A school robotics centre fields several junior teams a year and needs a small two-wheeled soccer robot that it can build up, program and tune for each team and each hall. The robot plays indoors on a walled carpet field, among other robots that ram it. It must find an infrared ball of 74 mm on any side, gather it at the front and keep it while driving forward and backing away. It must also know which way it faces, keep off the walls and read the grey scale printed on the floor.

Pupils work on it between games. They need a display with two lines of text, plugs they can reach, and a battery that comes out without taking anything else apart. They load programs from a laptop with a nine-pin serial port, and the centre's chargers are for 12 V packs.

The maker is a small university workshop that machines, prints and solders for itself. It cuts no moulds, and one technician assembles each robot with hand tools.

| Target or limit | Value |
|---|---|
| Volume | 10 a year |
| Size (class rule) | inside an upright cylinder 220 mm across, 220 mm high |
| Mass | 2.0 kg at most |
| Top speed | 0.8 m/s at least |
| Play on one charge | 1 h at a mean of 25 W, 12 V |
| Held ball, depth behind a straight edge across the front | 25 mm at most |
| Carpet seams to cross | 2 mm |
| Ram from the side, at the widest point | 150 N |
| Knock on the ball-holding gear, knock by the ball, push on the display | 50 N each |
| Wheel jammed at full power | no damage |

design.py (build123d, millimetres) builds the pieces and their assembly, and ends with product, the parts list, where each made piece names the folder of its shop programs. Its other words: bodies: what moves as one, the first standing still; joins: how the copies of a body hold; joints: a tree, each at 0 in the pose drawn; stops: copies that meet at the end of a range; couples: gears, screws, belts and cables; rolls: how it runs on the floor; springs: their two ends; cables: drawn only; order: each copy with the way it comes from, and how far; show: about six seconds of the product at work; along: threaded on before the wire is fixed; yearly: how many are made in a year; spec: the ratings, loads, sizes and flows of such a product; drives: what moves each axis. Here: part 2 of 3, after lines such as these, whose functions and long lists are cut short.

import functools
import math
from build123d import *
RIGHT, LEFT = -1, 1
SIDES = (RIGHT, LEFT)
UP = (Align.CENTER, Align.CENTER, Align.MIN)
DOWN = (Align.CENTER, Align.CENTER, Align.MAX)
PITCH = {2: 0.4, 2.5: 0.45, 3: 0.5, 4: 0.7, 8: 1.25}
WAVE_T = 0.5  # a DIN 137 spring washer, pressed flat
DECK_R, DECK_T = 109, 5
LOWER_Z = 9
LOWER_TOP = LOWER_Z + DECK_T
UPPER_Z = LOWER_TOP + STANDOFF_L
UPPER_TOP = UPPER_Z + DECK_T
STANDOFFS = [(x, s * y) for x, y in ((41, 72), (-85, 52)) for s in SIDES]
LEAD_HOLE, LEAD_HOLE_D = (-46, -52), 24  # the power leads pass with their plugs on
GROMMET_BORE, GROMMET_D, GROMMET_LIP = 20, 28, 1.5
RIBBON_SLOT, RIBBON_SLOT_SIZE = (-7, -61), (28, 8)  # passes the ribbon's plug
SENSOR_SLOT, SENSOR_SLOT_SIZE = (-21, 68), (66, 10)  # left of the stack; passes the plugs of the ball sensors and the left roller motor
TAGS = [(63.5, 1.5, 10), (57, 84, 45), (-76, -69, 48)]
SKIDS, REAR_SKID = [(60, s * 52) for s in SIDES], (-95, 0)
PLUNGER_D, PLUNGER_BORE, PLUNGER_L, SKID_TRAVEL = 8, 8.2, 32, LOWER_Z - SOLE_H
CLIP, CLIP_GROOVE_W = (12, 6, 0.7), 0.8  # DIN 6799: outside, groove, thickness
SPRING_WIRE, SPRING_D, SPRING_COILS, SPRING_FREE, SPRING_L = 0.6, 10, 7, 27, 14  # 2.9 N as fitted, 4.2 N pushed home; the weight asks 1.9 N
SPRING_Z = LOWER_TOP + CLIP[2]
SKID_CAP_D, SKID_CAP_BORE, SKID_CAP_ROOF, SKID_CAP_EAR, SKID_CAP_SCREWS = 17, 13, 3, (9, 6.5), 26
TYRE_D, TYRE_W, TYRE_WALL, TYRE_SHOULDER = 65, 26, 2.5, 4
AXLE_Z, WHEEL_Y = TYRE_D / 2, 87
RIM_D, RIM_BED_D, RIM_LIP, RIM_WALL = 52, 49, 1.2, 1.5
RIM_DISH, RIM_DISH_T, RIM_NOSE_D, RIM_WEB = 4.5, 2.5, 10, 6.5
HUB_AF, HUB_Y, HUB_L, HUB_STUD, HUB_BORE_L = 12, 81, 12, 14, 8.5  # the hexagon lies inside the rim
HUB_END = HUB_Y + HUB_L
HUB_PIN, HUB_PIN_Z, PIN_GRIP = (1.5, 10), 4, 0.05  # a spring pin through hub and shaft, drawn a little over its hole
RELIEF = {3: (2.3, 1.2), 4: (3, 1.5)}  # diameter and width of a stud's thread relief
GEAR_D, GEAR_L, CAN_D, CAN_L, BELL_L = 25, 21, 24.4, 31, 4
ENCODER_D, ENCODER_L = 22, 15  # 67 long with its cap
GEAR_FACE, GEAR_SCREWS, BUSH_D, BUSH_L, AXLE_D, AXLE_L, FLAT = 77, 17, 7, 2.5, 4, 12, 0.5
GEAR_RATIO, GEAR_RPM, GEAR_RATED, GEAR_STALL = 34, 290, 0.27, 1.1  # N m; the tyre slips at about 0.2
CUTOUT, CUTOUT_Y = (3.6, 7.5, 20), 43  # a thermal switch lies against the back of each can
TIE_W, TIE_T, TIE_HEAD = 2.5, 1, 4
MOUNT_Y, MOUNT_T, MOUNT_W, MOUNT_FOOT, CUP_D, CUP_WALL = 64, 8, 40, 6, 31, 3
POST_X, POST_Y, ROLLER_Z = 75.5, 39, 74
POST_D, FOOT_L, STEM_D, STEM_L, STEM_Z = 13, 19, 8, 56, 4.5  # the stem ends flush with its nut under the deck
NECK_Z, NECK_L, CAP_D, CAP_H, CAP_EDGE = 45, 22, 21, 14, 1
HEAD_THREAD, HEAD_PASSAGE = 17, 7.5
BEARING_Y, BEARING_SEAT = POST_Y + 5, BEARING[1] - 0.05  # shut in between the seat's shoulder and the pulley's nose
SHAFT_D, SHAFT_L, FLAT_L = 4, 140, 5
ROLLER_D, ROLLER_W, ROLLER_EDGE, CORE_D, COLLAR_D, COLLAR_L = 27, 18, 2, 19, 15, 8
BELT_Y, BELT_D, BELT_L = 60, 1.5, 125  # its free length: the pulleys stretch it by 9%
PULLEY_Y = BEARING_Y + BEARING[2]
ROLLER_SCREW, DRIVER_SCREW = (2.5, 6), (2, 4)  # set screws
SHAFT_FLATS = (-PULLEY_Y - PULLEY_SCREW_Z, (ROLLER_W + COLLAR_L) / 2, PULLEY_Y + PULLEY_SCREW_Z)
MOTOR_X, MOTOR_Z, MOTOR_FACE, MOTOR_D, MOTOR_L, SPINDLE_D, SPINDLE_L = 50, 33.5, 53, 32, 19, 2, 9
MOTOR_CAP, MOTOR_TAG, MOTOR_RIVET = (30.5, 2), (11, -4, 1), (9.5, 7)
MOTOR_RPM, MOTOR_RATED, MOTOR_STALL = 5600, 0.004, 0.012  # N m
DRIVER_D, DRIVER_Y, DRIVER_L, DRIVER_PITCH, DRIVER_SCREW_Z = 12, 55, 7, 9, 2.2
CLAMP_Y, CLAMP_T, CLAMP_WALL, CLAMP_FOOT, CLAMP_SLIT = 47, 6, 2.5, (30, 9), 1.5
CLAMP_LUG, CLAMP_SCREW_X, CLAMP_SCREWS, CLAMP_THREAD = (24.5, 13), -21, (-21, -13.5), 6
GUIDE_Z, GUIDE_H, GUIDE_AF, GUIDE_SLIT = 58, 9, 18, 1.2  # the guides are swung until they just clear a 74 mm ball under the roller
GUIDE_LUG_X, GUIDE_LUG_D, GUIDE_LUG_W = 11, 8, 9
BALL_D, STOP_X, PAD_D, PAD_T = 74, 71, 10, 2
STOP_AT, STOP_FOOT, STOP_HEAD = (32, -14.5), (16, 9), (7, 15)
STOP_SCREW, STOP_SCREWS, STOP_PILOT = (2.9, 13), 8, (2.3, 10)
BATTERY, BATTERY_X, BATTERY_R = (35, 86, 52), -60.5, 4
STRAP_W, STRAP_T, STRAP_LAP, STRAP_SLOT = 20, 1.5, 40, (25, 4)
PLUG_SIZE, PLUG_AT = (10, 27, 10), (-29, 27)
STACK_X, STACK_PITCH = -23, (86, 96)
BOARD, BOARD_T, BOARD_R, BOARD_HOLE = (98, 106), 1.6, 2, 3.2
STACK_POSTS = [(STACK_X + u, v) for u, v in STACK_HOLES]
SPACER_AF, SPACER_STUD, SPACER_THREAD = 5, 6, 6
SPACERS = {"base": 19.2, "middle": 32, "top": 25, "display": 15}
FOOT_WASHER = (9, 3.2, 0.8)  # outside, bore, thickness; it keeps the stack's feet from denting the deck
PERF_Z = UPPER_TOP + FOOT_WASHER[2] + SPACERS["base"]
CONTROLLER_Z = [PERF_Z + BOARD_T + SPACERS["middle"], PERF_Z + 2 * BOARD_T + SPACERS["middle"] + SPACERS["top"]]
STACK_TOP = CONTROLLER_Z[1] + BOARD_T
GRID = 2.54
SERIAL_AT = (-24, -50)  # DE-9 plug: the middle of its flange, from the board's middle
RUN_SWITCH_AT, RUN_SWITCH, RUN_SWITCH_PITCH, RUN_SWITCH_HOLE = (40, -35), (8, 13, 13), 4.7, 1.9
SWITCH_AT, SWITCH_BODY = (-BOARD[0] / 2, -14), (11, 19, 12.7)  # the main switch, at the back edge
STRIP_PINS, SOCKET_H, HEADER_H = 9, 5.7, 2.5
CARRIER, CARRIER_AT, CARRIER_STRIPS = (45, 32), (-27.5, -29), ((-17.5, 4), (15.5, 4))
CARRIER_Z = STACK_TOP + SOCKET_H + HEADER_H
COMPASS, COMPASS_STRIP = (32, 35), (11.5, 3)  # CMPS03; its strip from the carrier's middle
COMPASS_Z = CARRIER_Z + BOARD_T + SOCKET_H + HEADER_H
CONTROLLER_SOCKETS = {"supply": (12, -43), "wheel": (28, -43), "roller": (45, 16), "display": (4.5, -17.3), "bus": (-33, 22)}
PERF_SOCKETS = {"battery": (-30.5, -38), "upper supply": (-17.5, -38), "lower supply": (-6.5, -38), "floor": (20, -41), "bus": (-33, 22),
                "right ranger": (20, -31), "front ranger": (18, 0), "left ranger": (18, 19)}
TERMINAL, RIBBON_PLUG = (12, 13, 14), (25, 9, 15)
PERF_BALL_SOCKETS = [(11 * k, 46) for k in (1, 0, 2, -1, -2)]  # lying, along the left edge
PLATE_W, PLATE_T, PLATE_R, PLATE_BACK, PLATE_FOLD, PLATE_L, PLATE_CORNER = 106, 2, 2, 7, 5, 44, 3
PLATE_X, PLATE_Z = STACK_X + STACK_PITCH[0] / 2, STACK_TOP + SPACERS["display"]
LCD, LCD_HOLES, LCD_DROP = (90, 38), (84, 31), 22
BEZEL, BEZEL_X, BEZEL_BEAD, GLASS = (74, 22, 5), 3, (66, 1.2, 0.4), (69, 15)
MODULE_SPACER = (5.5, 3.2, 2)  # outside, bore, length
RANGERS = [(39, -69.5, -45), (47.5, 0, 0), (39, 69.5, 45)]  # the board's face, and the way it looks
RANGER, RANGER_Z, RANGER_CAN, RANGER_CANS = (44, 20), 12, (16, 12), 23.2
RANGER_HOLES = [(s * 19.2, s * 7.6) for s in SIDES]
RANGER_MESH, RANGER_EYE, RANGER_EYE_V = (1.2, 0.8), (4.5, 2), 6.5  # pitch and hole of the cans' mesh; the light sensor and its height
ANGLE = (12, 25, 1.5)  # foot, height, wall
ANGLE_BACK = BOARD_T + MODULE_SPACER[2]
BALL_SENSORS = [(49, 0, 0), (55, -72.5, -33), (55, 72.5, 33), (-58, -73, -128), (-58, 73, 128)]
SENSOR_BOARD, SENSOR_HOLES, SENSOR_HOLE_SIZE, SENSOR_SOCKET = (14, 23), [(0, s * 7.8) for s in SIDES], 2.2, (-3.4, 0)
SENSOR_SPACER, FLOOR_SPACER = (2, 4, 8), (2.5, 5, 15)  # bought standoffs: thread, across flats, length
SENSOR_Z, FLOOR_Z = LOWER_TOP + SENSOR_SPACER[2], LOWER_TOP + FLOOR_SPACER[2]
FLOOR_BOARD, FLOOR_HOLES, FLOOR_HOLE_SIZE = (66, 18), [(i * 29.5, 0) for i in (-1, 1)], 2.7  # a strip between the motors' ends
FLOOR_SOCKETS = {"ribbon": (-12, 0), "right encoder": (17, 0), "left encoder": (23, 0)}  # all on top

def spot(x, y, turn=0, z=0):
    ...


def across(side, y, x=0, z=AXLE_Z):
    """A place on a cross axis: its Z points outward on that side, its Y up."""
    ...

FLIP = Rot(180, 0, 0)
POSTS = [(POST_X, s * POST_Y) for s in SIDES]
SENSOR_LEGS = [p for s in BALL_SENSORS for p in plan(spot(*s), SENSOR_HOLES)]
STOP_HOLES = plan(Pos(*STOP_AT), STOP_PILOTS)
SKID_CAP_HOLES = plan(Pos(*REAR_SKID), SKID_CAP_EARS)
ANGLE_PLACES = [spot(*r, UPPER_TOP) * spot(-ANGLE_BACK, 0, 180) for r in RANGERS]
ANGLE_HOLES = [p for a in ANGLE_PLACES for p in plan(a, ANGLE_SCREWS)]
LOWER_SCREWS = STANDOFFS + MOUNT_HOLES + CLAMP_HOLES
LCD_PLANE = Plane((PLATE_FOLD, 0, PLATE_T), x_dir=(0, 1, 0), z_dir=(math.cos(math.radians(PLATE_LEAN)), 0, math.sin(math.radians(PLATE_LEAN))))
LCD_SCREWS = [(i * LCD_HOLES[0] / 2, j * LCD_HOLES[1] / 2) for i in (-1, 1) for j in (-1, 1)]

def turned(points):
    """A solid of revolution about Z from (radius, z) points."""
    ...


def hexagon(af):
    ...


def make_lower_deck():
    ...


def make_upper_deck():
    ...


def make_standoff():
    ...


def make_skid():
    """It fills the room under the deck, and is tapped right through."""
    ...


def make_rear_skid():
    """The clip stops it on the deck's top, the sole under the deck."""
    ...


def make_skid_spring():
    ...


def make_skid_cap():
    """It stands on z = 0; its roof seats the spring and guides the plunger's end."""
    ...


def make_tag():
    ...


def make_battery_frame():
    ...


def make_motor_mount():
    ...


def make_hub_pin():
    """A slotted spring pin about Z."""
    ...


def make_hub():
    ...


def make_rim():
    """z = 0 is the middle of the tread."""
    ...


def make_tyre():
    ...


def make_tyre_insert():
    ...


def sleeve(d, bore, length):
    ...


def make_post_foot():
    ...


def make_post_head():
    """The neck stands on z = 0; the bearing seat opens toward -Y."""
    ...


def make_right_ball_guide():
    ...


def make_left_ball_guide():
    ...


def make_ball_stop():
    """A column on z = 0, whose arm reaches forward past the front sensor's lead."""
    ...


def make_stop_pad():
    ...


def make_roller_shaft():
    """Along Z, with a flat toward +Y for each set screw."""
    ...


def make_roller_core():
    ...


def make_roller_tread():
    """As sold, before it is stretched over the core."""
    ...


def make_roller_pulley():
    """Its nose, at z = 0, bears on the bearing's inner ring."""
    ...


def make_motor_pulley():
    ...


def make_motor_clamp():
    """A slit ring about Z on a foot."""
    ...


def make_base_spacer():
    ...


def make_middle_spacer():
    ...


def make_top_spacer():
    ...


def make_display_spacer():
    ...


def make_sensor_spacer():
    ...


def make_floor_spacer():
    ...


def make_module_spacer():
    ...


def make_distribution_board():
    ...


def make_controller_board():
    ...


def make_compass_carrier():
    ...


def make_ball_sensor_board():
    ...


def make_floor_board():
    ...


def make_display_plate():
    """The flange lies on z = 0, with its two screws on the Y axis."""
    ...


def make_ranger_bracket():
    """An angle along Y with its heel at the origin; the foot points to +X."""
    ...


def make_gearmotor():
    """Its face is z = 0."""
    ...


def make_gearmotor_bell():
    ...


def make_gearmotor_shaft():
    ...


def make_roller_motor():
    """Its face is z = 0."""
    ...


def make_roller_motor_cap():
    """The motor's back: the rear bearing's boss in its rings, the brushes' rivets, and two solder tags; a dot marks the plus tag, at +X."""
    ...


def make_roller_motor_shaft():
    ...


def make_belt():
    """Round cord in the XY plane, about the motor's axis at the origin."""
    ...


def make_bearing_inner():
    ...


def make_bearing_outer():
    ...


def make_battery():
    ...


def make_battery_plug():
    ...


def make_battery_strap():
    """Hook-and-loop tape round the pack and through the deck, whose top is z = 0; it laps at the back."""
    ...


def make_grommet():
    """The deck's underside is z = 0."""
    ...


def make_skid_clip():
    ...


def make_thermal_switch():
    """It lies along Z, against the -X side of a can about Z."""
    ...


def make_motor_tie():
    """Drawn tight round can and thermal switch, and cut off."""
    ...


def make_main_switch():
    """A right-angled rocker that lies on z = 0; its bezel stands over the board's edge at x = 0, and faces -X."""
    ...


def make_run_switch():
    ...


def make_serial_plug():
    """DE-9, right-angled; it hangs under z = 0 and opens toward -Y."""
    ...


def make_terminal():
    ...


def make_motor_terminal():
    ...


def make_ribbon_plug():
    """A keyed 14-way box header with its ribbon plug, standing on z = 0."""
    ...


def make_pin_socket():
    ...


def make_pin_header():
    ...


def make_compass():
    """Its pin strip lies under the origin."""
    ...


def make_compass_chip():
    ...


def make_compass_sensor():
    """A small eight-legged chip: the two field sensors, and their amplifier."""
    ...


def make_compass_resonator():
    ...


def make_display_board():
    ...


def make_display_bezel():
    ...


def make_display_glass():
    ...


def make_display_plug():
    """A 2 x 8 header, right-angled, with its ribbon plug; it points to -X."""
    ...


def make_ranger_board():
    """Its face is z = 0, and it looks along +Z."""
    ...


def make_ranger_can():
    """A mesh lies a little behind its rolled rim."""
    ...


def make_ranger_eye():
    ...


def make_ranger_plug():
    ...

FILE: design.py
# ---------------------------------------------------------------- standard fasteners

def screw(head, d, length, socket):
    """A screw from its head's (radius, z) outline; socket: width across flats, and depth from the head's top."""
    with BuildPart() as part:
        add(turned([(0, -length), (0.38 * d, -length), (d / 2, 0.12 * d - length), *head]))
        with BuildSketch(Plane.XY.offset(head[-1][1])):
            hexagon(socket[0])
        extrude(amount=-socket[1], mode=Mode.SUBTRACT)
    return part.part


def pan_screw(d, length):
    across_head, high = {2: (4, 1.6), 2.5: (5, 2.1), 2.9: (5.5, 2.4), 3: (5.6, 2.4)}[d]
    r = across_head / 2
    with BuildPart() as part:
        add(turned([(0, -length), (0.38 * d, -length), (d / 2, 0.12 * d - length), (d / 2, 0), (r, 0), (r, 0.45 * high), (0.58 * r, high), (0, high)]))
        with Locations((0, 0, high)), PolarLocations(0, 2, angular_range=180):
            Box(d, 0.25 * d, 0.55 * high, align=DOWN, mode=Mode.SUBTRACT)
    return part.part


def sunk_screw(length):
    return screw([(1.5, -1.86), (3.36, 0), (0, 0)], 3, length, (2, 1.3))


def button_screw(length):
    return screw([(1.5, 0), (2.85, 0), (2.85, 0.25), (2.6, 0.66), (2, 1.2), (1.2, 1.65), (0, 1.65)], 3, length, (2, 1.1))


def cap_screw(length):
    return screw([(1.5, 0), (2.75, 0), (2.75, 2.7), (2.5, 3), (0, 3)], 3, length, (2.5, 1.6))


def set_screw(d, length):
    return screw([(d / 2, 0), (0, 0)], d, length, (d / 2, 0.4 * length))


def nut(d, af, high, collar=0):
    with BuildPart() as part:
        with BuildSketch():
            hexagon(af)
        extrude(amount=high)
        add(turned([(0, 0), (af / 2, 0), (0.6 * af, 0.075 * af), (0.6 * af, high - 0.075 * af), (af / 2, high), (0, high)]), mode=Mode.INTERSECT)
        if collar:
            with Locations((0, 0, high)):
                Cone(0.47 * af, 0.4 * af, collar, align=UP)
        Hole(d / 2)
    return part.part


def make_stem():
    with BuildPart() as stem:
        Cylinder(STEM_D / 2, STEM_L, align=DOWN)
        chamfer(stem.edges().sort_by(Axis.Z)[0], 0.6)
    return stem.part


STACK = Pos(STACK_X, 0, 0)
PLATE = Pos(PLATE_X, 0, PLATE_Z)
LCD_FRAME = PLATE * LCD_PLANE.location * Pos(0, -LCD_DROP, 0)
LCD_FACE = LCD_FRAME * Pos(0, 0, MODULE_SPACER[2] + BOARD_T)
RANGER_FRAMES = [spot(*r, UPPER_TOP + RANGER_Z) * Plane.YZ.location for r in RANGERS]
CARRIER_FRAME = STACK * Pos(*CARRIER_AT)
RIBBON_PLUGS = [STACK * Pos(*PERF_SOCKETS["floor"], PERF_Z + BOARD_T) * Pos(0, -4, RIBBON_PLUG[1] / 2) * Rot(90, 0, 0), Pos(*FLOOR_SOCKETS["ribbon"], FLOOR_Z + BOARD_T)]
SET_SCREW = Rot(-90, 0, 0)
COMPASS_SENSORS = [(-23, -11, 0), (-23, -1, 90), (-23, 10, 0)]  # from the compass's strip

if __name__ == "__main__":
    pan8, lock_nut25, nut8, wave8 = pan_screw(3, 8), nut(2.5, 5, 2, 0.75), nut(8, 13, 4), sleeve(16, 8.4, WAVE_T)
    module_spacer, socket, header = make_module_spacer(), make_pin_socket(), make_pin_header()

    def at(places, piece):
        return [place * piece for place in places]

    def flat(points, z, turn=Rot()):
        return [Pos(*p, z) * turn for p in points]

    def both(y, x=0, z=AXLE_Z, then=Rot()):
        return [across(s, y, x, z) * then for s in SIDES]

    def wheels(y, then=Rot()):
        """Each wheel stands with its vent to the rear."""
        return [across(s, y) * Rot(0, 0, -90 * s) * then for s in SIDES]

    cutouts = [across(RIGHT, -s * CUTOUT_Y) for s in SIDES]
    skid_screws = flat(SKIDS, LOWER_TOP) + flat(SKID_CAP_HOLES, LOWER_TOP + SKID_CAP_EAR[1])
    ranger_screws = [f * Pos(*p) for f in RANGER_FRAMES for p in RANGER_HOLES]
    lcd_screws = [LCD_FRAME * Pos(*p) for p in LCD_SCREWS]
    carrier_strips = [CARRIER_FRAME * Pos(*p) for p in CARRIER_STRIPS]
    compass_strip = CARRIER_FRAME * Pos(*COMPASS_STRIP)
    guide_screws = both(POST_Y, POST_X + GUIDE_LUG_X, GUIDE_Z)
    roller = across(LEFT, 0, POST_X, ROLLER_Z)
    deck_screws = flat(LOWER_SCREWS, LOWER_Z, FLIP) + flat(STANDOFFS, UPPER_TOP) + flat(STACK_POSTS, UPPER_Z, FLIP)
    plate_screws = flat(STACK_POSTS[2:], PLATE_Z + PLATE_T)

    assembly = Compound(children=[
        Pos(0, 0, LOWER_Z) * make_lower_deck(),  # Lower deck-1
        Pos(0, 0, UPPER_Z) * make_upper_deck(),  # Upper deck-1
        *at(flat(STANDOFFS, LOWER_TOP), make_standoff()),  # Standoff
        *at([p * Pos(0, 0, WAVE_T) for p in deck_screws], button_screw(10)),  # Deck screw
        *at(deck_screws + plate_screws + skid_screws, sleeve(7, 3.2, WAVE_T)),  # Spring washer
        *at(flat(SKIDS, 0), make_skid()),  # Skid
        *at([p * Pos(0, 0, WAVE_T) for p in skid_screws], button_screw(12)),  # Skid screw
        Pos(*REAR_SKID) * make_rear_skid(),  # Rear skid-1
        Pos(*REAR_SKID, LOWER_TOP) * make_skid_clip(),  # Skid clip-1
        Pos(*REAR_SKID, SPRING_Z) * make_skid_spring(),  # Skid spring-1
        Pos(*REAR_SKID, LOWER_TOP) * make_skid_cap(),  # Skid cap-1
        *at([spot(*t, LOWER_TOP) for t in TAGS], make_tag()),  # Tag
        *at(both(MOUNT_Y), make_motor_mount()),  # Motor mount
        *at(both(GEAR_FACE), make_gearmotor()),  # Gearmotor
        *at(both(GEAR_FACE - GEAR_L - CAN_L), make_gearmotor_bell()),  # Gearmotor bell
        *at(wheels(GEAR_FACE), make_gearmotor_shaft()),  # Gearmotor shaft
        *at(cutouts, make_thermal_switch()),  # Thermal switch
        *at(cutouts, make_motor_tie()),  # Motor tie
        *at([p * Pos(i * GEAR_SCREWS / 2, 0) for p in both(GEAR_FACE + CUP_WALL) for i in (-1, 1)], sunk_screw(6)),  # Face screw
        *at(wheels(HUB_Y), make_hub()),  # Hub
        *at(wheels(HUB_Y + HUB_PIN_Z, SET_SCREW), make_hub_pin()),  # Hub pin
        *at(wheels(WHEEL_Y), make_rim()),  # Rim
        *at([wheels(-s * WHEEL_Y)[0] for s in SIDES], make_tyre()),  # Tyre
        *at(wheels(WHEEL_Y), make_tyre_insert()),  # Tyre insert
        *at(both(HUB_END + RIM_WEB), sleeve(9, 4.3, 0.8)),  # Wheel washer
        *at(both(HUB_END + RIM_WEB + 0.8), nut(4, 7, 3.2, 1.8)),  # Wheel nut
        *at(flat(POSTS, LOWER_TOP), make_post_foot()),  # Post foot
        *at(flat(POSTS, STEM_Z, FLIP), make_stem()),  # Stem
        *at(flat(POSTS, NECK_Z - 4) + flat(POSTS, LOWER_TOP + FOOT_L) + flat(POSTS, LOWER_Z - WAVE_T, FLIP), nut8),  # Stem nut
        *at(flat(POSTS, LOWER_Z, FLIP), wave8),  # Stem washer
        *at([spot(*p, turn, NECK_Z) for p, turn in zip(POSTS, (0, 180))], make_post_head()),  # Post head
        Pos(*POSTS[0], GUIDE_Z) * make_right_ball_guide(),  # Right ball guide-1
        Pos(*POSTS[1], GUIDE_Z) * make_left_ball_guide(),  # Left ball guide-1
        *at([p * Pos(0, 0, GUIDE_LUG_W / 2) for p in guide_screws], pan_screw(2.5, 12)),  # Guide screw
        *at([p * Pos(0, 0, -GUIDE_LUG_W / 2) * FLIP for p in guide_screws], lock_nut25),  # Guide nut
        Pos(*STOP_AT, LOWER_TOP) * make_ball_stop(),  # Ball stop-1
        Pos(STOP_X, 0, BALL_D / 2) * Rot(0, 90, 0) * make_stop_pad(),  # Stop pad-1
        *at(flat(STOP_HOLES, LOWER_Z, FLIP), pan_screw(*STOP_SCREW)),  # Stop screw
        *at(both(BEARING_Y, POST_X, ROLLER_Z), make_bearing_outer()),  # Bearing outer ring
        *at(both(BEARING_Y, POST_X, ROLLER_Z), make_bearing_inner()),  # Bearing inner ring
        roller * make_roller_shaft(),  # Roller shaft-1
        roller * make_roller_core(),  # Roller core-1
        roller * make_roller_tread(),  # Roller tread-1
        *at(both(PULLEY_Y, POST_X, ROLLER_Z), make_roller_pulley()),  # Roller pulley
        *at([roller * Pos(0, SHAFT_D / 2 - FLAT + ROLLER_SCREW[1], z) * SET_SCREW for z in SHAFT_FLATS], set_screw(*ROLLER_SCREW)),  # Roller set screw
        *at([across(RIGHT, -s * CLAMP_Y, MOTOR_X, MOTOR_Z) for s in SIDES], make_motor_clamp()),  # Motor clamp
        *at([Pos(MOTOR_X + CLAMP_SCREW_X, s * CLAMP_Y, MOTOR_Z + CLAMP_LUG[1] / 2) for s in SIDES], cap_screw(12)),  # Clamp screw
        *at(both(MOTOR_FACE, MOTOR_X, MOTOR_Z), make_roller_motor()),  # Roller motor
        *at(both(MOTOR_FACE - MOTOR_L, MOTOR_X, MOTOR_Z), make_roller_motor_cap()),  # Roller motor cap
        *at(both(MOTOR_FACE, MOTOR_X, MOTOR_Z), make_roller_motor_shaft()),  # Roller motor shaft
        *at(both(DRIVER_Y, MOTOR_X, MOTOR_Z), make_motor_pulley()),  # Motor pulley
        *at(both(DRIVER_Y + DRIVER_SCREW_Z, MOTOR_X, MOTOR_Z, Pos(0, SPINDLE_D / 2 + DRIVER_SCREW[1]) * SET_SCREW), set_screw(*DRIVER_SCREW)),  # Small set screw
        *at([across(RIGHT, -s * BELT_Y, MOTOR_X, MOTOR_Z) for s in SIDES], make_belt()),  # Belt
        Pos(BATTERY_X, 0, LOWER_TOP) * make_battery(),  # Battery-1
        Pos(BATTERY_X + (BATTERY[0] + PLUG_SIZE[0]) / 2, *PLUG_AT) * make_battery_plug(),  # Battery plug-1
        Pos(BATTERY_X, 0, LOWER_TOP) * make_battery_frame(),  # Battery frame-1
        Pos(BATTERY_X, 0, LOWER_TOP) * make_battery_strap(),  # Battery strap-1
        *at(flat(ANGLE_HOLES, UPPER_TOP + ANGLE[2]), pan_screw(3, 12)),  # Pan screw
        *at(flat(ANGLE_HOLES, UPPER_Z, FLIP) + flat(STACK_POSTS[:2], STACK_TOP), nut(3, 5.5, 2.4, 1.6)),  # Nut
        *at([spot(*s, SENSOR_Z) for s in BALL_SENSORS], make_ball_sensor_board()),  # Ball sensor board
        *at(flat(SENSOR_LEGS, LOWER_TOP), make_sensor_spacer()),  # Sensor spacer
        *at(flat(SENSOR_LEGS, LOWER_Z, FLIP), pan_screw(2, 10)),  # Sensor screw
        Pos(0, 0, FLOOR_Z) * make_floor_board(),  # Floor board-1
        *at(flat(FLOOR_HOLES, LOWER_TOP), make_floor_spacer()),  # Floor spacer
        *at(flat(FLOOR_HOLES, LOWER_Z, FLIP), pan_screw(2.5, 10)),  # Floor screw
        *at(flat(FLOOR_HOLES, FLOOR_Z + BOARD_T), lock_nut25),  # Floor nut
        *at(flat(SENSOR_LEGS, SENSOR_Z + BOARD_T), nut(2, 4, 1.6, 0.6)),  # Sensor nut
        Pos(*LEAD_HOLE, UPPER_Z) * make_grommet(),  # Grommet-1
        *at(ANGLE_PLACES, make_ranger_bracket()),  # Ranger bracket
        *at(RANGER_FRAMES, make_ranger_board()),  # Ranger board
        *at([f * Pos(s * RANGER_CANS / 2, 0) for f in RANGER_FRAMES for s in SIDES], make_ranger_can()),  # Ranger can
        *at([f * Pos(0, RANGER_EYE_V) for f in RANGER_FRAMES], make_ranger_eye()),  # Ranger eye
        *at([f * Pos(0, RANGER[1] / 2 + 2, -BOARD_T) for f in RANGER_FRAMES], make_ranger_plug()),  # Ranger plug
        *at([p * Pos(0, 0, -ANGLE_BACK) for p in ranger_screws] + lcd_screws, module_spacer),  # Module spacer
        *at(ranger_screws, pan_screw(2.5, 8)),  # Ranger screw
        *at([p * Pos(0, 0, -ANGLE_BACK - ANGLE[2]) * FLIP for p in ranger_screws], nut(2.5, 5, 2)),  # Ranger nut
        *at(flat(STACK_POSTS, UPPER_TOP), sleeve(*FOOT_WASHER)),  # Foot washer
        *at(flat(STACK_POSTS, UPPER_TOP + FOOT_WASHER[2]), make_base_spacer()),  # Base spacer
        *at(flat(STACK_POSTS, PERF_Z + BOARD_T), make_middle_spacer()),  # Middle spacer
        *at(flat(STACK_POSTS, CONTROLLER_Z[0] + BOARD_T), make_top_spacer()),  # Top spacer
        *at(flat(STACK_POSTS[2:], STACK_TOP), make_display_spacer()),  # Display spacer
        STACK * Pos(0, 0, PERF_Z) * make_distribution_board(),  # Distribution board-1
        STACK * Pos(*RUN_SWITCH_AT, PERF_Z + BOARD_T) * make_run_switch(),  # Run switch-1
        STACK * Pos(*SWITCH_AT, PERF_Z + BOARD_T) * make_main_switch(),  # Main switch-1
        *at([STACK * Pos(0, 0, z) for z in CONTROLLER_Z], make_controller_board()),  # Controller board
        *at([STACK * Pos(*SERIAL_AT, z) for z in CONTROLLER_Z], make_serial_plug()),  # Serial plug
        *at([STACK * Pos(*CONTROLLER_SOCKETS["supply"], z) for z in CONTROLLER_Z], make_terminal()),  # Terminal
        *at([STACK * Pos(*CONTROLLER_SOCKETS["wheel"], z) for z in CONTROLLER_Z], make_motor_terminal()),  # Motor terminal
        *at(RIBBON_PLUGS, make_ribbon_plug()),  # Ribbon plug
        *at([p * Pos(0, 0, z + BOARD_T) for z in CONTROLLER_Z for p in carrier_strips] + [compass_strip * Pos(0, 0, CARRIER_Z + BOARD_T)], socket),  # Pin socket
        *at([p * Pos(0, 0, CARRIER_Z - HEADER_H) for p in carrier_strips], header),  # Pin header
        compass_strip * Pos(0, 0, COMPASS_Z - HEADER_H) * header,  # Compass header-1
        CARRIER_FRAME * Pos(0, 0, CARRIER_Z) * make_compass_carrier(),  # Compass carrier-1
        compass_strip * Pos(0, 0, COMPASS_Z) * make_compass(),  # Compass-1
        compass_strip * Pos(-9, 3, COMPASS_Z + BOARD_T) * make_compass_chip(),  # Compass chip-1
        *at([compass_strip * spot(*p, COMPASS_Z + BOARD_T) for p in COMPASS_SENSORS], make_compass_sensor()),  # Compass sensor
        compass_strip * Pos(-11, -12, COMPASS_Z + BOARD_T) * make_compass_resonator(),  # Compass resonator-1
        PLATE * make_display_plate(),  # Display plate-1
        *at([p * Pos(0, 0, WAVE_T) for p in plate_screws], pan8),  # Plate screw
        LCD_FACE * Pos(0, 0, -BOARD_T) * make_display_board(),  # Display board-1
        LCD_FACE * Pos(BEZEL_X, 0) * make_display_bezel(),  # Display bezel-1
        LCD_FACE * Pos(BEZEL_X, 0) * make_display_glass(),  # Display glass-1
        LCD_FACE * Pos(1 - LCD[0] / 2, 0) * make_display_plug(),  # Display plug-1
        *at([LCD_FACE * Pos(*p) for p in LCD_SCREWS], pan8),  # Display screw
        *at([p * Pos(0, 0, -PLATE_T) * FLIP for p in lcd_screws], nut(3, 5.5, 2.4)),  # Display nut
    ])


def made(name, material, finish, **more):
    return name, {"folder": name.lower().replace(" ", "_"), "material": material, "finish": finish, **more}


def bought(name, what, finish=None, **more):
    return name, {"bought": what, **({"finish": finish} if finish else {}), **more}


def thread(male, d, start, end):
    return {"male": male, "d": d, "pitch": PITCH[d], "from": start, "to": end}


def spacer_threads(name):
    top = SPACERS[name]
    return [thread(False, 3, [0, 0, 0], [0, 0, SPACER_THREAD]), thread(True, 3, [0, 0, top + RELIEF[3][1]], [0, 0, top + SPACER_STUD])]


def bought_leg(name, d, af, length):
    return bought(name, f"hexagon standoff M{d} x {length}, male-female, {af} across flats", NICKEL, material="brass",
                  threads=[thread(False, d, [0, 0, 0], [0, 0, SPACER_THREAD]), thread(True, d, [0, 0, length], [0, 0, length + SPACER_STUD])])


ACETAL, BRASS, ALUMINIUM, WHITE, BLACK, NICKEL = "acetal (POM)", "brass C360", "aluminium 6061-T6", "white plastic", "black plastic", "nickel"
GEARMOTOR = f"geared DC motor 25D 12 V {GEAR_RATIO}:1 {GEAR_RPM} rpm 5.6 A stall with Hall encoder"
ROLLER_MOTOR = f"DC motor {MOTOR_D} x {MOTOR_L} 12 V {MOTOR_RPM} rpm 0.7 A stall"
WHEEL = f"1/10 touring-car wheel {RIM_D} x {TYRE_W}, {HUB_AF} mm hexagon, with glued tyre and foam insert"
PACK = "NiMH battery pack 12 V 2.7 Ah with thermal fuse and plug"
RANGER_UNIT = "ultrasonic ranger module SRF08 5 V"
COMPASS_UNIT = "compass module CMPS03 5 V"
DISPLAY_UNIT = "LCD module 16 x 2 5 V"

PIECES = dict([
    made("Lower deck", "PC", "#1c1a19 plastic"),
    made("Upper deck", "PC", "#1c1a19 plastic"),
    made("Standoff", BRASS, NICKEL),
    made("Skid", ACETAL, BLACK),
    made("Rear skid", ACETAL, BLACK),
    made("Skid spring", "spring steel", "steel"),
    made("Skid cap", "PA12", BLACK),
    made("Tag", "ABS", WHITE),
    made("Motor mount", ALUMINIUM, "black anodised aluminium"),
    made("Hub", "stainless steel 303", "stainless steel"),
    made("Post foot", ACETAL, WHITE),
    made("Post head", ACETAL, WHITE, threads=[thread(False, STEM_D, [0, 0, 0], [0, 0, HEAD_THREAD])]),
    made("Right ball guide", "PA12", "#55565c plastic"),
    made("Left ball guide", "PA12", "#55565c plastic"),
    made("Ball stop", "PA12", BLACK),
    made("Roller shaft", "hardened shaft steel", "steel"),
    made("Roller core", ACETAL, WHITE),
    made("Roller pulley", ACETAL, WHITE),
    made("Motor clamp", ALUMINIUM, "aluminium"),
    made("Motor pulley", ALUMINIUM, "aluminium"),
    made("Battery frame", "PC", "#1c1a19 plastic"),
    made("Ball sensor board", "FR4", "#d2b45a plastic"),
    made("Floor board", "FR4", "#1f8a3c plastic"),
    made("Ranger bracket", "aluminium 6063-T6", "aluminium"),
    made("Module spacer", ACETAL, WHITE),
    made("Base spacer", BRASS, NICKEL, threads=spacer_threads("base")),
    made("Middle spacer", BRASS, NICKEL, threads=spacer_threads("middle")),
    made("Top spacer", BRASS, NICKEL, threads=spacer_threads("top")),
    made("Display spacer", BRASS, NICKEL, threads=[thread(False, 3, [0, 0, 0], [0, 0, SPACERS["display"]])]),
    made("Distribution board", "FR4", "#d2b45a plastic"),
    made("Controller board", "FR4", "#1f8a3c plastic"),
    made("Compass carrier", "FR4", "#c8a070 plastic"),
    made("Display plate", "aluminium 5052-H32", "black paint"),
    bought("Gearmotor", GEARMOTOR, "blackened steel", grams=99, threads=[thread(False, 3, [i * GEAR_SCREWS / 2, 0, 0], [i * GEAR_SCREWS / 2, 0, -4]) for i in (-1, 1)]),
    bought("Gearmotor bell", GEARMOTOR, "#f0ead8 plastic", grams=0.5),
    bought("Gearmotor shaft", GEARMOTOR, "steel", grams=1.8),
    bought("Thermal switch", "bimetal thermal switch KSD9700, opens at 70 C, 10 A", "blackened steel", grams=2),
    bought("Motor tie", f"cable tie {TIE_W} x 140", BLACK, material="PA6", grams=0.3),
    bought("Rim", WHEEL, WHITE, material="PA6", grams=11),
    bought("Tyre", WHEEL, "black rubber", material="rubber", grams=17.5),
    bought("Tyre insert", WHEEL, "dark grey foam", material="foam", grams=1.5),
    bought("Roller tread", f"sponge slot-car tyre {ROLLER_D} x {ROLLER_W} for a {CORE_D} hub", "#3cc8f0 rubber", material="foam", grams=1.5),
    bought("Stop pad", f"self-adhesive felt pad {PAD_D} x {PAD_T}", "black fabric", material="felt", grams=0.1),
    bought("Roller motor", ROLLER_MOTOR, "#77706a steel", grams=42),
    bought("Roller motor cap", ROLLER_MOTOR, BLACK, grams=2),
    bought("Roller motor shaft", ROLLER_MOTOR, "steel", grams=0.5),
    bought("Belt", f"round urethane belt {BELT_D} x {BELT_L}", "#2a78e0 rubber", material="TPU", grams=0.3),
    bought("Bearing outer ring", "BEARING 684"),
    bought("Bearing inner ring", "BEARING 684"),
    bought("Battery", PACK, BLACK, grams=400),
    bought("Battery plug", PACK, "#e02818 plastic", grams=4),
    bought("Battery strap", f"hook-and-loop strap {STRAP_W} x 230", "black fabric", material="fabric", grams=3),
    bought("Main switch", "PCB rocker switch, right-angled, 16 A", BLACK, grams=5),
    bought("Grommet", f"rubber grommet, bore {GROMMET_BORE}, for a {LEAD_HOLE_D} hole in {DECK_T} thick", "black rubber", material="rubber", grams=1.8),
    bought("Run switch", f"miniature PCB toggle switch 30 V 2 A, pins {RUN_SWITCH_PITCH} apart", BLACK, grams=4),
    bought("Serial plug", "D-sub DE-9 plug, right-angled", NICKEL, material="steel", grams=8),
    bought("Terminal", "pluggable terminal block 2-pole 5.08, 12 A, coded at pole 1", BLACK, grams=4),
    bought("Motor terminal", "pluggable terminal block 2-pole 5.08, 12 A, coded at pole 2", BLACK, grams=4),
    bought("Ribbon plug", "IDC connector 14-way with box header", "#d8d4d0 plastic", grams=3),
    bought("Pin socket", "pin socket 1 x 9, 2.54", BLACK, grams=0.5),
    bought("Pin header", "pin header 1 x 9, 2.54", BLACK, grams=0.5),
    bought("Compass", COMPASS_UNIT, "#7fa848 plastic", grams=4),
    bought("Compass chip", COMPASS_UNIT, BLACK, grams=0.7),
    bought("Compass sensor", COMPASS_UNIT, BLACK, grams=0.1),
    bought("Compass resonator", COMPASS_UNIT, "#e8c860 plastic", grams=0.1),
    bought("Compass header", COMPASS_UNIT, BLACK, grams=0.5),
    bought("Display board", DISPLAY_UNIT, "#35b050 plastic", grams=12),
    bought("Display bezel", DISPLAY_UNIT, "blackened steel", grams=7),

    bought("Display glass", DISPLAY_UNIT, "#9a7844 plastic", grams=14),
    bought("Display plug", DISPLAY_UNIT, BLACK, grams=3),
    bought("Ranger board", RANGER_UNIT, "#35b050 plastic", grams=5),
    bought("Ranger can", RANGER_UNIT, "aluminium", grams=2.5),
    bought("Ranger eye", RANGER_UNIT, "#f0e8d0 plastic", grams=0.1),
    bought("Ranger plug", RANGER_UNIT, BLACK, grams=1),
    bought_leg("Sensor spacer", *SENSOR_SPACER),
    bought_leg("Floor spacer", *FLOOR_SPACER),
    # Against shaking: spring washers, lock nuts or screws with a nylon patch wherever a deck is clamped, since thread locker crazes polycarbonate;
    # thread locker on the face screws, the clamp screws, the set screws in metal and the stack spacers' studs.
    bought("Deck screw", "ISO7380 M3x10", "stainless steel"),
    bought("Spring washer", "DIN137 M3"),
    bought("Face screw", "ISO10642 M3x6"),
    bought("Hub pin", "slotted spring pin {} x {}".format(*HUB_PIN), "steel", material="spring steel", grams=0.1),
    bought("Foot washer", f"large steel washer M3, {FOOT_WASHER[0]} x {FOOT_WASHER[2]}", "steel", material="steel", grams=0.35),
    bought("Roller set screw", "ISO4026 M{}x{}".format(*ROLLER_SCREW)),
    bought("Small set screw", "ISO4026 M{}x{}".format(*DRIVER_SCREW)),
    bought("Skid screw", "ISO7380 M3x12", "blackened steel"),
    bought("Skid clip", f"DIN6799 {CLIP[1]}"),
    bought("Stop screw", "TAPPING {}x{}".format(*STOP_SCREW)),
    bought("Wheel washer", "ISO7089 M4"),
    bought("Wheel nut", "ISO10511 M4"),
    bought("Stem", f"ROD M8x{STEM_L}"),
    bought("Stem nut", "ISO4035 M8"),
    bought("Stem washer", "DIN137 M8"),
    bought("Guide screw", "ISO7045 M2.5x12"),
    bought("Guide nut", "ISO10511 M2.5"),
    bought("Clamp screw", "ISO4762 M3x12"),
    bought("Pan screw", "ISO7045 M3x12"),
    bought("Plate screw", "ISO7045 M3x8"),
    bought("Nut", "ISO10511 M3"),
    bought("Sensor screw", "ISO7045 M2x10"),
    bought("Floor screw", "ISO7045 M2.5x10"),
    bought("Floor nut", "ISO10511 M2.5"),
    bought("Sensor nut", "ISO10511 M2"),
    bought("Ranger screw", "ISO7045 M2.5x8", WHITE, material="PA6"),
    bought("Ranger nut", "ISO4032 M2.5", WHITE, material="PA6"),
    bought("Display screw", "ISO7045 M3x8", WHITE, material="PA6"),
    bought("Display nut", "ISO4032 M3", WHITE, material="PA6"),
])


# ---------------------------------------------------------------- leads

X, Y, Z = Vector(1, 0, 0), Vector(0, 1, 0), Vector(0, 0, 1)
DARK, PALE, GREY = "black rubber", "#f0f0ec plastic", "#c4c8c8 plastic"
RAINBOW = [f"#{c} plastic" for c in ("f4f4f0", "b8b8c0", "a070e0", "50a0f0", "48c868", "f4e430", "f89020", "e03020", "804828", "202020")]
PACK_WIRE_D, POWER_D, MOTOR_WIRE_D, SENSOR_CABLE_D, ENCODER_CABLE_D, STRAND_D, STRAND_PITCH = 2.4, 1.8, 1.6, 3.6, 2.2, 1.1, 1.27
PH_H, XH_H, BOX_H, XH_PITCH = 6, 7, 9, 2.5  # heights of JST PH and XH sockets and of a box header
PH_LYING, PH_MOUTH = 2.5, 6.3  # JST PH, lying
VH_PITCH, VH_H, VH_CRIMP, VH_MOUTH = 3.96, 3.5, 6, 13  # JST VH, lying
XT_PITCH, XT_H, XT_CUP, XT_MOUTH = 5, 2.6, 6, 13  # XT30, lying
HALVES = (-0.5, 0.5)
PERF_TOP = PERF_Z + BOARD_T
RUN_Z = 80  # the sensor cables run under the upper deck


def cable(d, finish, points, widest=30):
    """A cable along a line of corners, each rounded as widely as its neighbours allow."""
    points = [Vector(p) for p in points]
    runs = [b - a for a, b in zip(points, points[1:])]
    ways = [run.normalized() for run in runs]
    turns = [0, *(math.tan(math.radians(a.get_angle(b)) / 2) for a, b in zip(ways, ways[1:])), 0]
    room = [0.98 * run.length / max(a + b, 1e-6) for run, a, b in zip(runs, turns, turns[1:])]
    through = [(points[0], ways[0])]
    for k in range(1, len(runs)):
        setback = turns[k] * min(room[k - 1], room[k], widest)
        for at, way in ((points[k] - ways[k - 1] * setback, ways[k - 1]), (points[k] + ways[k] * setback, ways[k])):
            if (at - through[-1][0]).length > d and (at - points[-1]).length > d:
                through.append((at, way))
    through.append((points[-1], ways[-1]))
    return {"d": d, "finish": finish, "through": [["frame", [round(c, 2) for c in at], [round(c, 3) for c in way]] for at, way in through]}


def ribbon(finishes, side, points):
    """Strands side by side, which keep their pitch round each corner."""
    points, side = [Vector(p) for p in points], Vector(side).normalized()
    ways = [(b - a).normalized() for a, b in zip(points, points[1:])]
    sides = [side]
    for before, after in zip(ways, ways[1:]):
        mitre = side - before * (side.dot(after) / (1 + before.dot(after)))
        side = mitre - after * mitre.dot(after)
        sides.append(mitre)
    return [cable(STRAND_D, finish, [p + s * STRAND_PITCH * (k - (len(finishes) - 1) / 2) for p, s in zip(points, [*sides, side])]) for k, finish in enumerate(finishes)]


def pair(middle, step, *out):
    """The ends of two wires: the middle of two terminals, the step from the first to the second, and the places on the run out from them."""
    return [[Vector(middle) + step * k + p for p in (Vector(), *out)] for k in HALVES]


def twin(d, finishes, start, points, apart, end):
    """Two wires from one pair of ends to another; on a supply the first is plus."""
    return [cable(d, finish, [*first, *(Vector(p) + Vector(apart) * k for p in points), *last[::-1]]) for k, finish, first, last in zip(HALVES, finishes, start, end)]


def on_stack(at, z):
    return Vector(STACK_X + at[0], at[1], z)


def pack_plug():
    return pair((BATTERY_X + (BATTERY[0] + PLUG_SIZE[0]) / 2, PLUG_AT[0] - PLUG_SIZE[1] / 2, PLUG_AT[1]), X * -4, Y * -12)


def pack_socket(out):
    """The wires end in their solder cups, inside the plug."""
    return pair(on_stack(PERF_SOCKETS["battery"], PERF_TOP + XT_H) - Y * XT_CUP, X * -XT_PITCH, Y * (XT_CUP - XT_MOUTH - out))


def power_socket(name, out):
    """The wires end in their crimps, inside the plug."""
    return pair(on_stack(PERF_SOCKETS[name], PERF_TOP + VH_H) - Y * VH_CRIMP, X * VH_PITCH, Y * (VH_CRIMP - VH_MOUTH - out))


def terminal(name, board, out):
    """The supply's first wire, its plus, goes to the front pole."""
    return pair(on_stack(CONTROLLER_SOCKETS[name], CONTROLLER_Z[board] - 8) + Y * (5 - TERMINAL[1]), X * (-2 if name == "supply" else 2) * GRID, Y * -out)


def through_grommet(dx, dy, top, bottom):
    return [(LEAD_HOLE[0] + dx, LEAD_HOLE[1] + dy, z) for z in (top, bottom)]


ENCODER_Y, ENCODER_R = GEAR_FACE - GEAR_L - CAN_L - ENCODER_L / 2, ENCODER_D / 2


def motor_tag(side, k):
    """The motor's two leads leave the back of the encoder's cap, one over the other."""
    return Vector(-math.sqrt(ENCODER_R**2 - 2**2), side * (ENCODER_Y - 4), AXLE_Z + 2 * k)


def cutout_tag(side, k):
    return Vector(-(CAN_D + CUTOUT[0]) / 2, side * (CUTOUT_Y - CUTOUT[2] / 2), AXLE_Z + 2 * k)


def wheel_motor(side):
    """One wire ends on the motor, the other on its thermal switch."""
    ends = [(motor_tag(side, 1), X * -12), (cutout_tag(side, 1), Y * -side * 10)]
    return [[tag, tag + out, tag + out + Z * 20] for tag, out in ends]


def cutout_link(side):
    start, end = motor_tag(side, -1), cutout_tag(side, -1)
    return cable(MOTOR_WIRE_D, DARK, [start, start - X * 10, end - Y * side * 5, end])


def roller_socket(side, out):
    """On both boards plus is the pin toward the right."""
    return pair(on_stack(CONTROLLER_SOCKETS["roller"], CONTROLLER_Z[SIDES.index(side)] - XH_H), Y * XH_PITCH, Z * -out)


def roller_motor(side):
    """The motors face opposite ways, so plus goes to the front tag of each: the marked one on the right, the unmarked one on the left."""
    return pair((MOTOR_X, side * (MOTOR_FACE - MOTOR_L - MOTOR_TAG[2]), MOTOR_Z + MOTOR_TAG[1]), X * -2 * MOTOR_TAG[0], Y * -side * 8)


def encoder_cable(side, name, x):
    socket, cap = Vector(*FLOOR_SOCKETS[name], FLOOR_Z + BOARD_T + PH_H), Vector(ENCODER_R, side * ENCODER_Y, AXLE_Z)
    return cable(ENCODER_CABLE_D, DARK, [cap, (x, cap.Y, cap.Z), (x, cap.Y, socket.Z + 11), socket + Z * 11, socket])


def sensor_cable(k, rise, *points):
    start = (spot(*BALL_SENSORS[k], SENSOR_Z + BOARD_T + PH_H) * Pos(*SENSOR_SOCKET)).position
    socket = on_stack(PERF_BALL_SOCKETS[k], PERF_TOP + PH_LYING) + Y * PH_MOUTH
    return cable(SENSOR_CABLE_D, GREY, [start, start + Z * rise, *points, *((socket.X, SENSOR_SLOT[1], z) for z in (RUN_Z, socket.Z)), socket], 12)


def ranger_ribbon(k, name, *points):
    """Every other strand meets a pin."""
    plug, high = (RANGER_FRAMES[k] * Pos(0, RANGER[1] / 2 + 2, -BOARD_T - 2)).position, PERF_TOP + XH_H + 6
    return ribbon(RAINBOW[:9], Plane(RANGER_FRAMES[k]).x_dir,
                  [plug, (plug.X, plug.Y, high), *((*p, high) for p in points), on_stack(PERF_SOCKETS[name], high), on_stack(PERF_SOCKETS[name], PERF_TOP + XH_H)])


def floor_ribbon():
    start, end = [(plug * Pos(0, 0, RIBBON_PLUG[2] - 1)).position for plug in RIBBON_PLUGS]
    return ribbon([GREY] * 14, X, [start, start - Y * 12, (-4, -71, 109), (*RIBBON_SLOT, 105), (*RIBBON_SLOT, 87), (8, -38, 68), (10, -38, 53), end + Z * 9, end])


def display_ribbon():
    socket, fold, low = on_stack(CONTROLLER_SOCKETS["display"], CONTROLLER_Z[1] - BOX_H), -33, CONTROLLER_Z[1] - 15
    behind = [(LCD_FACE * Pos(*p)).position for p in ((-56, 0, 3), (-61, 0, 3), (-61, 0, -9), (fold, 0, -9), (fold, -20, -9))]
    return ribbon((RAINBOW * 2)[:16], Plane(LCD_FACE).y_dir, [*behind, (socket.X, fold, low), (socket.X, socket.Y, low), socket])


def bus_ribbon():
    """It runs through the plug of each board, and doubles back over the middle one."""
    first, middle, last = [on_stack(PERF_SOCKETS["bus"], z + BOARD_T + BOX_H + STRAND_D / 2) for z in (PERF_Z, *CONTROLLER_Z)]
    back, loop = X * -22, Z * 8
    return ribbon([GREY] * 20, Y, [first, first + back, middle + back, middle + X * 8, middle + X * 8 + loop, middle + back + loop, last + back, last])


# Rails
#   12 V from the pack, 2.7 Ah, about 2 A in play and 12.6 A with all four motors stalled: a 1.5 mm2 pair, an XT30 plug (15 A) that fits nowhere else,
#        a 5 A resettable fuse that bears the peak for seconds, and the 16 A main switch, joined by 4 mm tracks on both sides of the board.
#        From there a 0.75 mm2 pair, white plus and black minus, takes 6.3 A at most to each controller. The pack is charged at its own plug.
#   5 V, 0.1 A, from the distribution board's regulator: rangers, ball sensors, floor board, encoders
#   5 V, 0.07 A, from each controller's regulator: processor and serial port; on the upper one also display and compass
# Drivers and inputs
#   right and left wheel motor, 1.2 A at tyre slip and 5.6 A stalled: the H-bridge of the lower and the upper controller, 0.5 mm2 black pair;
#        its plug is coded otherwise than the supply's beside it
#   right and left roller motor, 0.7 A stalled: the MOSFET of the lower and the upper controller, grey plus and black minus;
#        the left motor is wired the other way round, so that both draw the ball in
#   both encoders: four-core cable to the floor board, then the 14-way ribbon and the bus to the processors' interrupt pins
#   floor sensor and five ball sensors: the 14-way ribbon and five grey three-core cables, then the bus to the analogue inputs
#   three rangers and the compass: the two-wire bus, on rainbow ribbons and the carrier's pins
#   display: 16-way rainbow ribbon from the upper controller; the lower one's display socket, contrast trimmer and carrier strips stay unused
#   run switch: the STOP line of the bus; open or broken, it shuts both bridges' high sides and both MOSFETs. There is no brake or fan.
# Heat: a wheel motor loses about 5 W in play, and 10 W while its tyre slips. If it jams, the 1.85 A resettable fuse behind its bridge opens
#   within seconds; if it pushes for minutes, the thermal switch on its can opens at 70 C, far under the 115 C that the deck bears.
CABLES = [
    # From the pack to the distribution board, and from there to each controller
    *twin(PACK_WIRE_D, (PALE, DARK), pack_plug(), [*through_grommet(-4, -3, 104, 50)[::-1], (-53.5, -72, 108)], (-3, 0, 0), pack_socket(21)),
    *twin(POWER_D, (PALE, DARK), power_socket("lower supply", 10), [(-20, -62, 132)], (0, 3, 0), terminal("supply", 0, 10)),
    *twin(POWER_D, (PALE, DARK), power_socket("upper supply", 12), [(-32, -63, 146)], (0, 2.5, 0), terminal("supply", 1, 10)),
    # Wheel motors and roller motors
    *twin(MOTOR_WIRE_D, (DARK, DARK), terminal("wheel", 0, 16), [(-28, -68, 131), (-36, -68, 110), *through_grommet(5, -4.5, 104, 58)], (0, -2, -2), wheel_motor(RIGHT)),
    *twin(MOTOR_WIRE_D, (DARK, DARK), terminal("wheel", 1, 16), [(-34, -71, 140), (-43, -71, 112), *through_grommet(1.5, -6, 104, 50), (-32, -44, 48), (-32, 0, 58)], (1.8, -0.8, 0), wheel_motor(LEFT)),
    *(cutout_link(side) for side in SIDES),
    *twin(POWER_D, (GREY, DARK), roller_socket(RIGHT, 10), [(16, 7, 134), (20, -22, 136), (-22, -22, 136), (-22, -58, 124), (-33, -62, 112), *through_grommet(5, 1, 103, 68), (-10, -28, 62), (MOTOR_X - 10, -22, 60)],
          (-2, 2, 1), roller_motor(RIGHT)),
    *twin(POWER_D, (GREY, DARK), roller_socket(LEFT, 9), [(34, 16, 159), (34, 28, 138), (6, 28, 138), *((6, SENSOR_SLOT[1], z) for z in (132, 70)), (6, 22, 64), (24, 22, 62), (MOTOR_X - 10, 22, 60)],
          (2, 2, 0), roller_motor(LEFT)),
    # Sensors, display and bus
    encoder_cable(RIGHT, "right encoder", 19),
    encoder_cable(LEFT, "left encoder", 23),
    sensor_cable(0, 50, (-12, 42, RUN_Z)),
    sensor_cable(1, 40, (48, -50, RUN_Z - 2), (42, -13, RUN_Z + 1), (-23, 36, RUN_Z)),
    sensor_cable(2, 30, (40, 45, 70), (-1, 45, RUN_Z)),
    sensor_cable(3, 50, (-32, -66, RUN_Z), (-32, 30, RUN_Z)),
    sensor_cable(4, 28),
    *ranger_ribbon(0, "right ranger", (29, -59.5), (-3, -56)),
    *ranger_ribbon(1, "front ranger"),
    *ranger_ribbon(2, "left ranger", (30, 60.5), (30, 35), (14, 19)),
    *floor_ribbon(),
    *display_ribbon(),
    *bus_ribbon(),
]


# ---------------------------------------------------------------- how it goes together and moves

def copies(name, *numbers):
    return [f"{name}-{n}" for n in numbers]


def span(name, first, last):
    return copies(name, *range(first, last + 1))


def put(what, way, travel):
    return {"put": [what] if isinstance(what, str) else what, "from": [round(c, 4) for c in way], "travel": travel}


def group(name, first, *steps):
    return {"group": name, "steps": [{"put": [first] if isinstance(first, str) else first}, *steps]}


def sprung(first, last):
    """Screws that carry their spring washers."""
    return [f"@screw {n}" for n in range(first, last + 1)]


def wheel_steps(n, name, out):
    return [
        group(f"{name} drive", f"Motor mount-{n}", put([f"Gearmotor-{n}", f"Gearmotor bell-{n}", f"Gearmotor shaft-{n}"], -out, 30), put(span("Face screw", 2 * n - 1, 2 * n), out, 15),
              put(f"Thermal switch-{n}", -X, 10), {"put": [f"Motor tie-{n}"], "in_place": "tied"},
              put(f"Hub-{n}", out, 15), put(f"Hub pin-{n}", -X, 15), put([f"Rim-{n}", f"Tyre-{n}", f"Tyre insert-{n}"], out, 40), put(f"Wheel washer-{n}", out, 15), put(f"Wheel nut-{n}", out, 15)),
        put(f"@{name} drive", Z, 45),
        put(sprung(3 + 2 * n, 4 + 2 * n), -Z, 15),
    ]


def roller_motor_steps(n, name, out):
    return [
        group(f"{name} roller motor", f"Motor clamp-{n}", put([f"Roller motor-{n}", f"Roller motor cap-{n}", f"Roller motor shaft-{n}"], out, 20), put(f"Clamp screw-{n}", Z, 25),
              put(f"Motor pulley-{n}", out, 12), put(f"Small set screw-{n}", Z, 8)),
        put(f"@{name} roller motor", Z, 45),
        put(sprung(7 + 2 * n, 8 + 2 * n), -Z, 15),
    ]


def post_steps(n, name, out):
    return group(f"{name} post", f"Post head-{n}", put([f"Bearing outer ring-{n}", f"Bearing inner ring-{n}"], out, 10), put(f"{name.title()} ball guide-1", -Z, 35),
                 put(f"Guide nut-{n}", X, 10), put(f"Guide screw-{n}", out, 15), put(f"Stem-{n}", -Z, 25), put(f"Stem nut-{n}", -Z, 45), put(f"Stem nut-{n + 2}", -Z, 40))


def leg_steps(name, count):
    """Each standoff is screwed down before the next is taken."""
    return [step for n in range(1, count + 1) for step in (put(f"{name} spacer-{n}", Z, 10), put(f"{name} screw-{n}", -Z, 15))]


def bracket_steps(n):
    two = (2 * n - 1, 2 * n)
    return [put(f"Ranger bracket-{n}", Z, 10), put(copies("Pan screw", *two), Z, 35), put(copies("Nut", *two), -Z, 10)]


def ranger_steps(n):
    ahead, two = Plane(RANGER_FRAMES[n - 1]).z_dir, (2 * n - 1, 2 * n)
    return [
        group(f"ranger {n}", [f"Ranger board-{n}", f"Ranger plug-{n}", f"Ranger eye-{n}", *copies("Ranger can", *two)], put(copies("Ranger screw", *two), ahead, 20),
              put(copies("Module spacer", *two), -ahead, 10)),
        put(f"@ranger {n}", ahead, 20),
        put(copies("Ranger nut", *two), -ahead, 5),
    ]


def controller_steps(n):
    return [group(f"controller {n}", f"Controller board-{n}", put([f"Serial plug-{n}", f"Terminal-{n}", f"Motor terminal-{n}"], -Z, 10), put(span("Pin socket", 2 * n - 1, 2 * n), Z, 10)),
            put(f"@controller {n}", Z, 30)]


HANDS = [(1, "right", Y * RIGHT), (2, "left", Y * LEFT)]
SPRUNG = [*zip(span("Deck screw", 1, 20), [Z] * 12 + [-Z] * 4 + [Z] * 4), *((name, -Z) for name in span("Plate screw", 1, 2) + span("Skid screw", 1, 4))]  # and where each points
ORDER = [
    {"put": ["Lower deck-1"]},
    *(group(f"screw {n}", name, put(f"Spring washer-{n}", tip, 12)) for n, (name, tip) in enumerate(SPRUNG, 1)),
    *(step for n in (1, 2) for step in (put(f"Skid-{n}", -Z, 10), put(sprung(22 + n, 22 + n), Z, 15))),
    put("Rear skid-1", -Z, 25), put("Skid clip-1", -X, 12), put("Skid spring-1", Z, 20), put("Skid cap-1", Z, 20), put(sprung(25, 26), Z, 15),
    put([*span("Tag", 1, 3), "Battery frame-1"], Z, 10),
    *leg_steps("Sensor", 10), *leg_steps("Floor", 2),
    group("floor sensor", "Floor board-1", put("Ribbon plug-2", Z, 10)),
    put(span("Ball sensor board", 1, 5), Z, 15), put("@floor sensor", Z, 15), put(span("Sensor nut", 1, 10) + span("Floor nut", 1, 2), Z, 10),
    group("ball stop", "Ball stop-1", put("Stop pad-1", X, 10)), put("@ball stop", Z, 30), put(span("Stop screw", 1, 2), -Z, 15),
    *(step for hand in HANDS for step in wheel_steps(*hand)),
    *(step for hand in HANDS for step in roller_motor_steps(*hand)),
    *(post_steps(*hand) for hand in HANDS),
    group("roller", "Roller core-1", put("Roller tread-1", -Y, 25)),
    group("dribbler", "Roller shaft-1", put("@roller", Y, 90), put("Roller set screw-2", Z, 10), *(put(f"@{name} post", out, 60) for n, name, out in HANDS),
          *(put(f"Roller pulley-{n}", out, 30) for n, name, out in HANDS), put(copies("Roller set screw", 1, 3), Z, 10)),
    put(span("Post foot", 1, 2), Z, 10), put("@dribbler", Z, 50), put(span("Stem washer", 1, 2), -Z, 10), put(span("Stem nut", 5, 6), -Z, 10),
    {"put": span("Belt", 1, 2), "in_place": "wound"},  # endless, and stretched on over the pulleys' rims
    put(span("Standoff", 1, 4), Z, 20), put(sprung(1, 4), -Z, 15),
    # The encoders and the ribbon are plugged into the floor board from above; the other leads go up through the upper deck with their plugs on.
    group("upper deck", "Upper deck-1", put(span("Foot washer", 1, 4), Z, 10), put(span("Base spacer", 1, 4), Z, 10), put(sprung(17, 20), -Z, 15), put("Grommet-1", Z, 10), *(step for n in (1, 2, 3) for step in bracket_steps(n))),
    put("@upper deck", Z, 30), put(sprung(13, 16), Z, 15),
    *(step for n in (1, 2, 3) for step in ranger_steps(n)),
    group("distribution", "Distribution board-1", put(["Run switch-1", "Main switch-1", "Ribbon plug-1"], Z, 10)),
    put("@distribution", Z, 20), put(span("Middle spacer", 1, 4), Z, 10),
    *controller_steps(1), put(span("Top spacer", 1, 4), Z, 10),
    *controller_steps(2), put(span("Nut", 7, 8) + span("Display spacer", 1, 2), Z, 10),
    group("carrier", "Compass carrier-1", put(span("Pin header", 1, 2), -Z, 10), put("Pin socket-5", Z, 10)),
    put("@carrier", Z, 15), put(["Compass-1", "Compass chip-1", "Compass header-1", "Compass resonator-1", *span("Compass sensor", 1, 3)], Z, 15),
    group("display", ["Display board-1", "Display bezel-1", "Display glass-1", "Display plug-1"], put(span("Display screw", 1, 4), LCD_PLANE.z_dir, 15),
          put(span("Module spacer", 7, 10), -LCD_PLANE.z_dir, 10), put("Display plate-1", -LCD_PLANE.z_dir, 15), put(span("Display nut", 1, 4), -LCD_PLANE.z_dir, 5)),
    put("@display", Z, 50), put(sprung(21, 22), Z, 15),
    # The leads are plugged at the stack's edges; the pack goes in from behind, over the rear skid, as it does between games.
    {"put": ["Battery-1", "Battery plug-1"], "path": [[0, 0, PLUNGER_L + 1 - LOWER_TOP], [-90, 0, 0]]}, {"put": ["Battery strap-1"], "in_place": "tied"},
]


def hinge(name, x, y, z):
    return {"name": name, "type": "hinge", "on": "frame", "moves": name, "at": [x, y, z], "axis": [0, 1, 0]}


ROLLER_TURNS = 360 * 3

product = {
    "name": "Two-wheeled junior soccer robot",
    "yearly": 10,
    "pieces": PIECES,
    "bodies": {
        "frame": ["Lower deck-1"],
        **{f"{name} wheel": [f"{piece}-{n}" for piece in ("Gearmotor shaft", "Hub", "Hub pin", "Rim", "Tyre", "Tyre insert", "Wheel washer", "Wheel nut")] for n, name, out in HANDS},
        "roller": ["Roller shaft-1", "Roller core-1", "Roller tread-1", *span("Roller pulley", 1, 2), *span("Bearing inner ring", 1, 2), *span("Roller set screw", 1, 3)],
        **{f"{name} rotor": [f"{piece}-{n}" for piece in ("Roller motor shaft", "Motor pulley", "Small set screw")] for n, name, out in HANDS},
        "rear skid": ["Rear skid-1", "Skid clip-1"],
    },
    "joins": [
        *([tag, "Lower deck-1", "glue"] for tag in span("Tag", 1, 3)),
        *(join for n, name, out in HANDS for join in (
            [f"Hub pin-{n}", f"Hub-{n}", "press"], [f"Hub pin-{n}", f"Gearmotor shaft-{n}", "press"],
            [f"Bearing outer ring-{n}", f"Post head-{n}", "press"], [f"{name.title()} ball guide-1", f"Post head-{n}", "clamp"],
            [f"Motor clamp-{n}", f"Roller motor-{n}", "clamp"], [f"Motor tie-{n}", f"Gearmotor-{n}", "tie"], [f"Motor tie-{n}", f"Thermal switch-{n}", "tie"])),
        ["Roller tread-1", "Roller core-1", "press"],  # stretched on
        ["Stop pad-1", "Ball stop-1", "glue"],
        ["Battery frame-1", "Lower deck-1", "glue"],
        ["Battery strap-1", "Battery-1", "tie"],  # it closes on itself by hook and loop
        *([part, "Distribution board-1", "solder"] for part in ("Run switch-1", "Main switch-1", "Ribbon plug-1")), ["Ribbon plug-2", "Floor board-1", "solder"],
        *([part, f"Controller board-{n}", "solder"] for n in (1, 2) for part in (f"Serial plug-{n}", f"Terminal-{n}", f"Motor terminal-{n}", *span("Pin socket", 2 * n - 1, 2 * n))),
        *([part, "Compass carrier-1", "solder"] for part in ("Pin header-1", "Pin header-2", "Pin socket-5")),
        *([header, f"Pin socket-{n}", "press"] for n, header in enumerate(("Pin header-1", "Pin header-2", "Compass header-1"), 3)),  # plugged into spring contacts
    ],
    "joints": [
        *(hinge(f"{name} wheel", 0, out.Y * WHEEL_Y, AXLE_Z) for n, name, out in HANDS),
        hinge("roller", POST_X, 0, ROLLER_Z),
        *(hinge(f"{name} rotor", MOTOR_X, out.Y * BELT_Y, MOTOR_Z) for n, name, out in HANDS),
        {"name": "rear skid", "type": "slide", "on": "frame", "moves": "rear skid", "at": [*REAR_SKID, LOWER_TOP], "axis": [0, 0, 1], "range": [0, SKID_TRAVEL]},
    ],
    "stops": [{"joint": "rear skid", "at": 0, "between": ["Skid clip-1", "Lower deck-1"]}, {"joint": "rear skid", "at": SKID_TRAVEL, "between": ["Rear skid-1", "Lower deck-1"]}],
    "springs": [{"copy": "Skid spring-1", "from": ["rear skid", [*REAR_SKID, SPRING_Z]], "to": ["frame", [*REAR_SKID, SPRING_Z + SPRING_L]]}],
    "couples": [{"follows": f"{name} rotor", "drive": "roller", "between": [f"Motor pulley-{n}", f"Roller pulley-{n}"], "belt": f"Belt-{n}"} for n, name, out in HANDS],
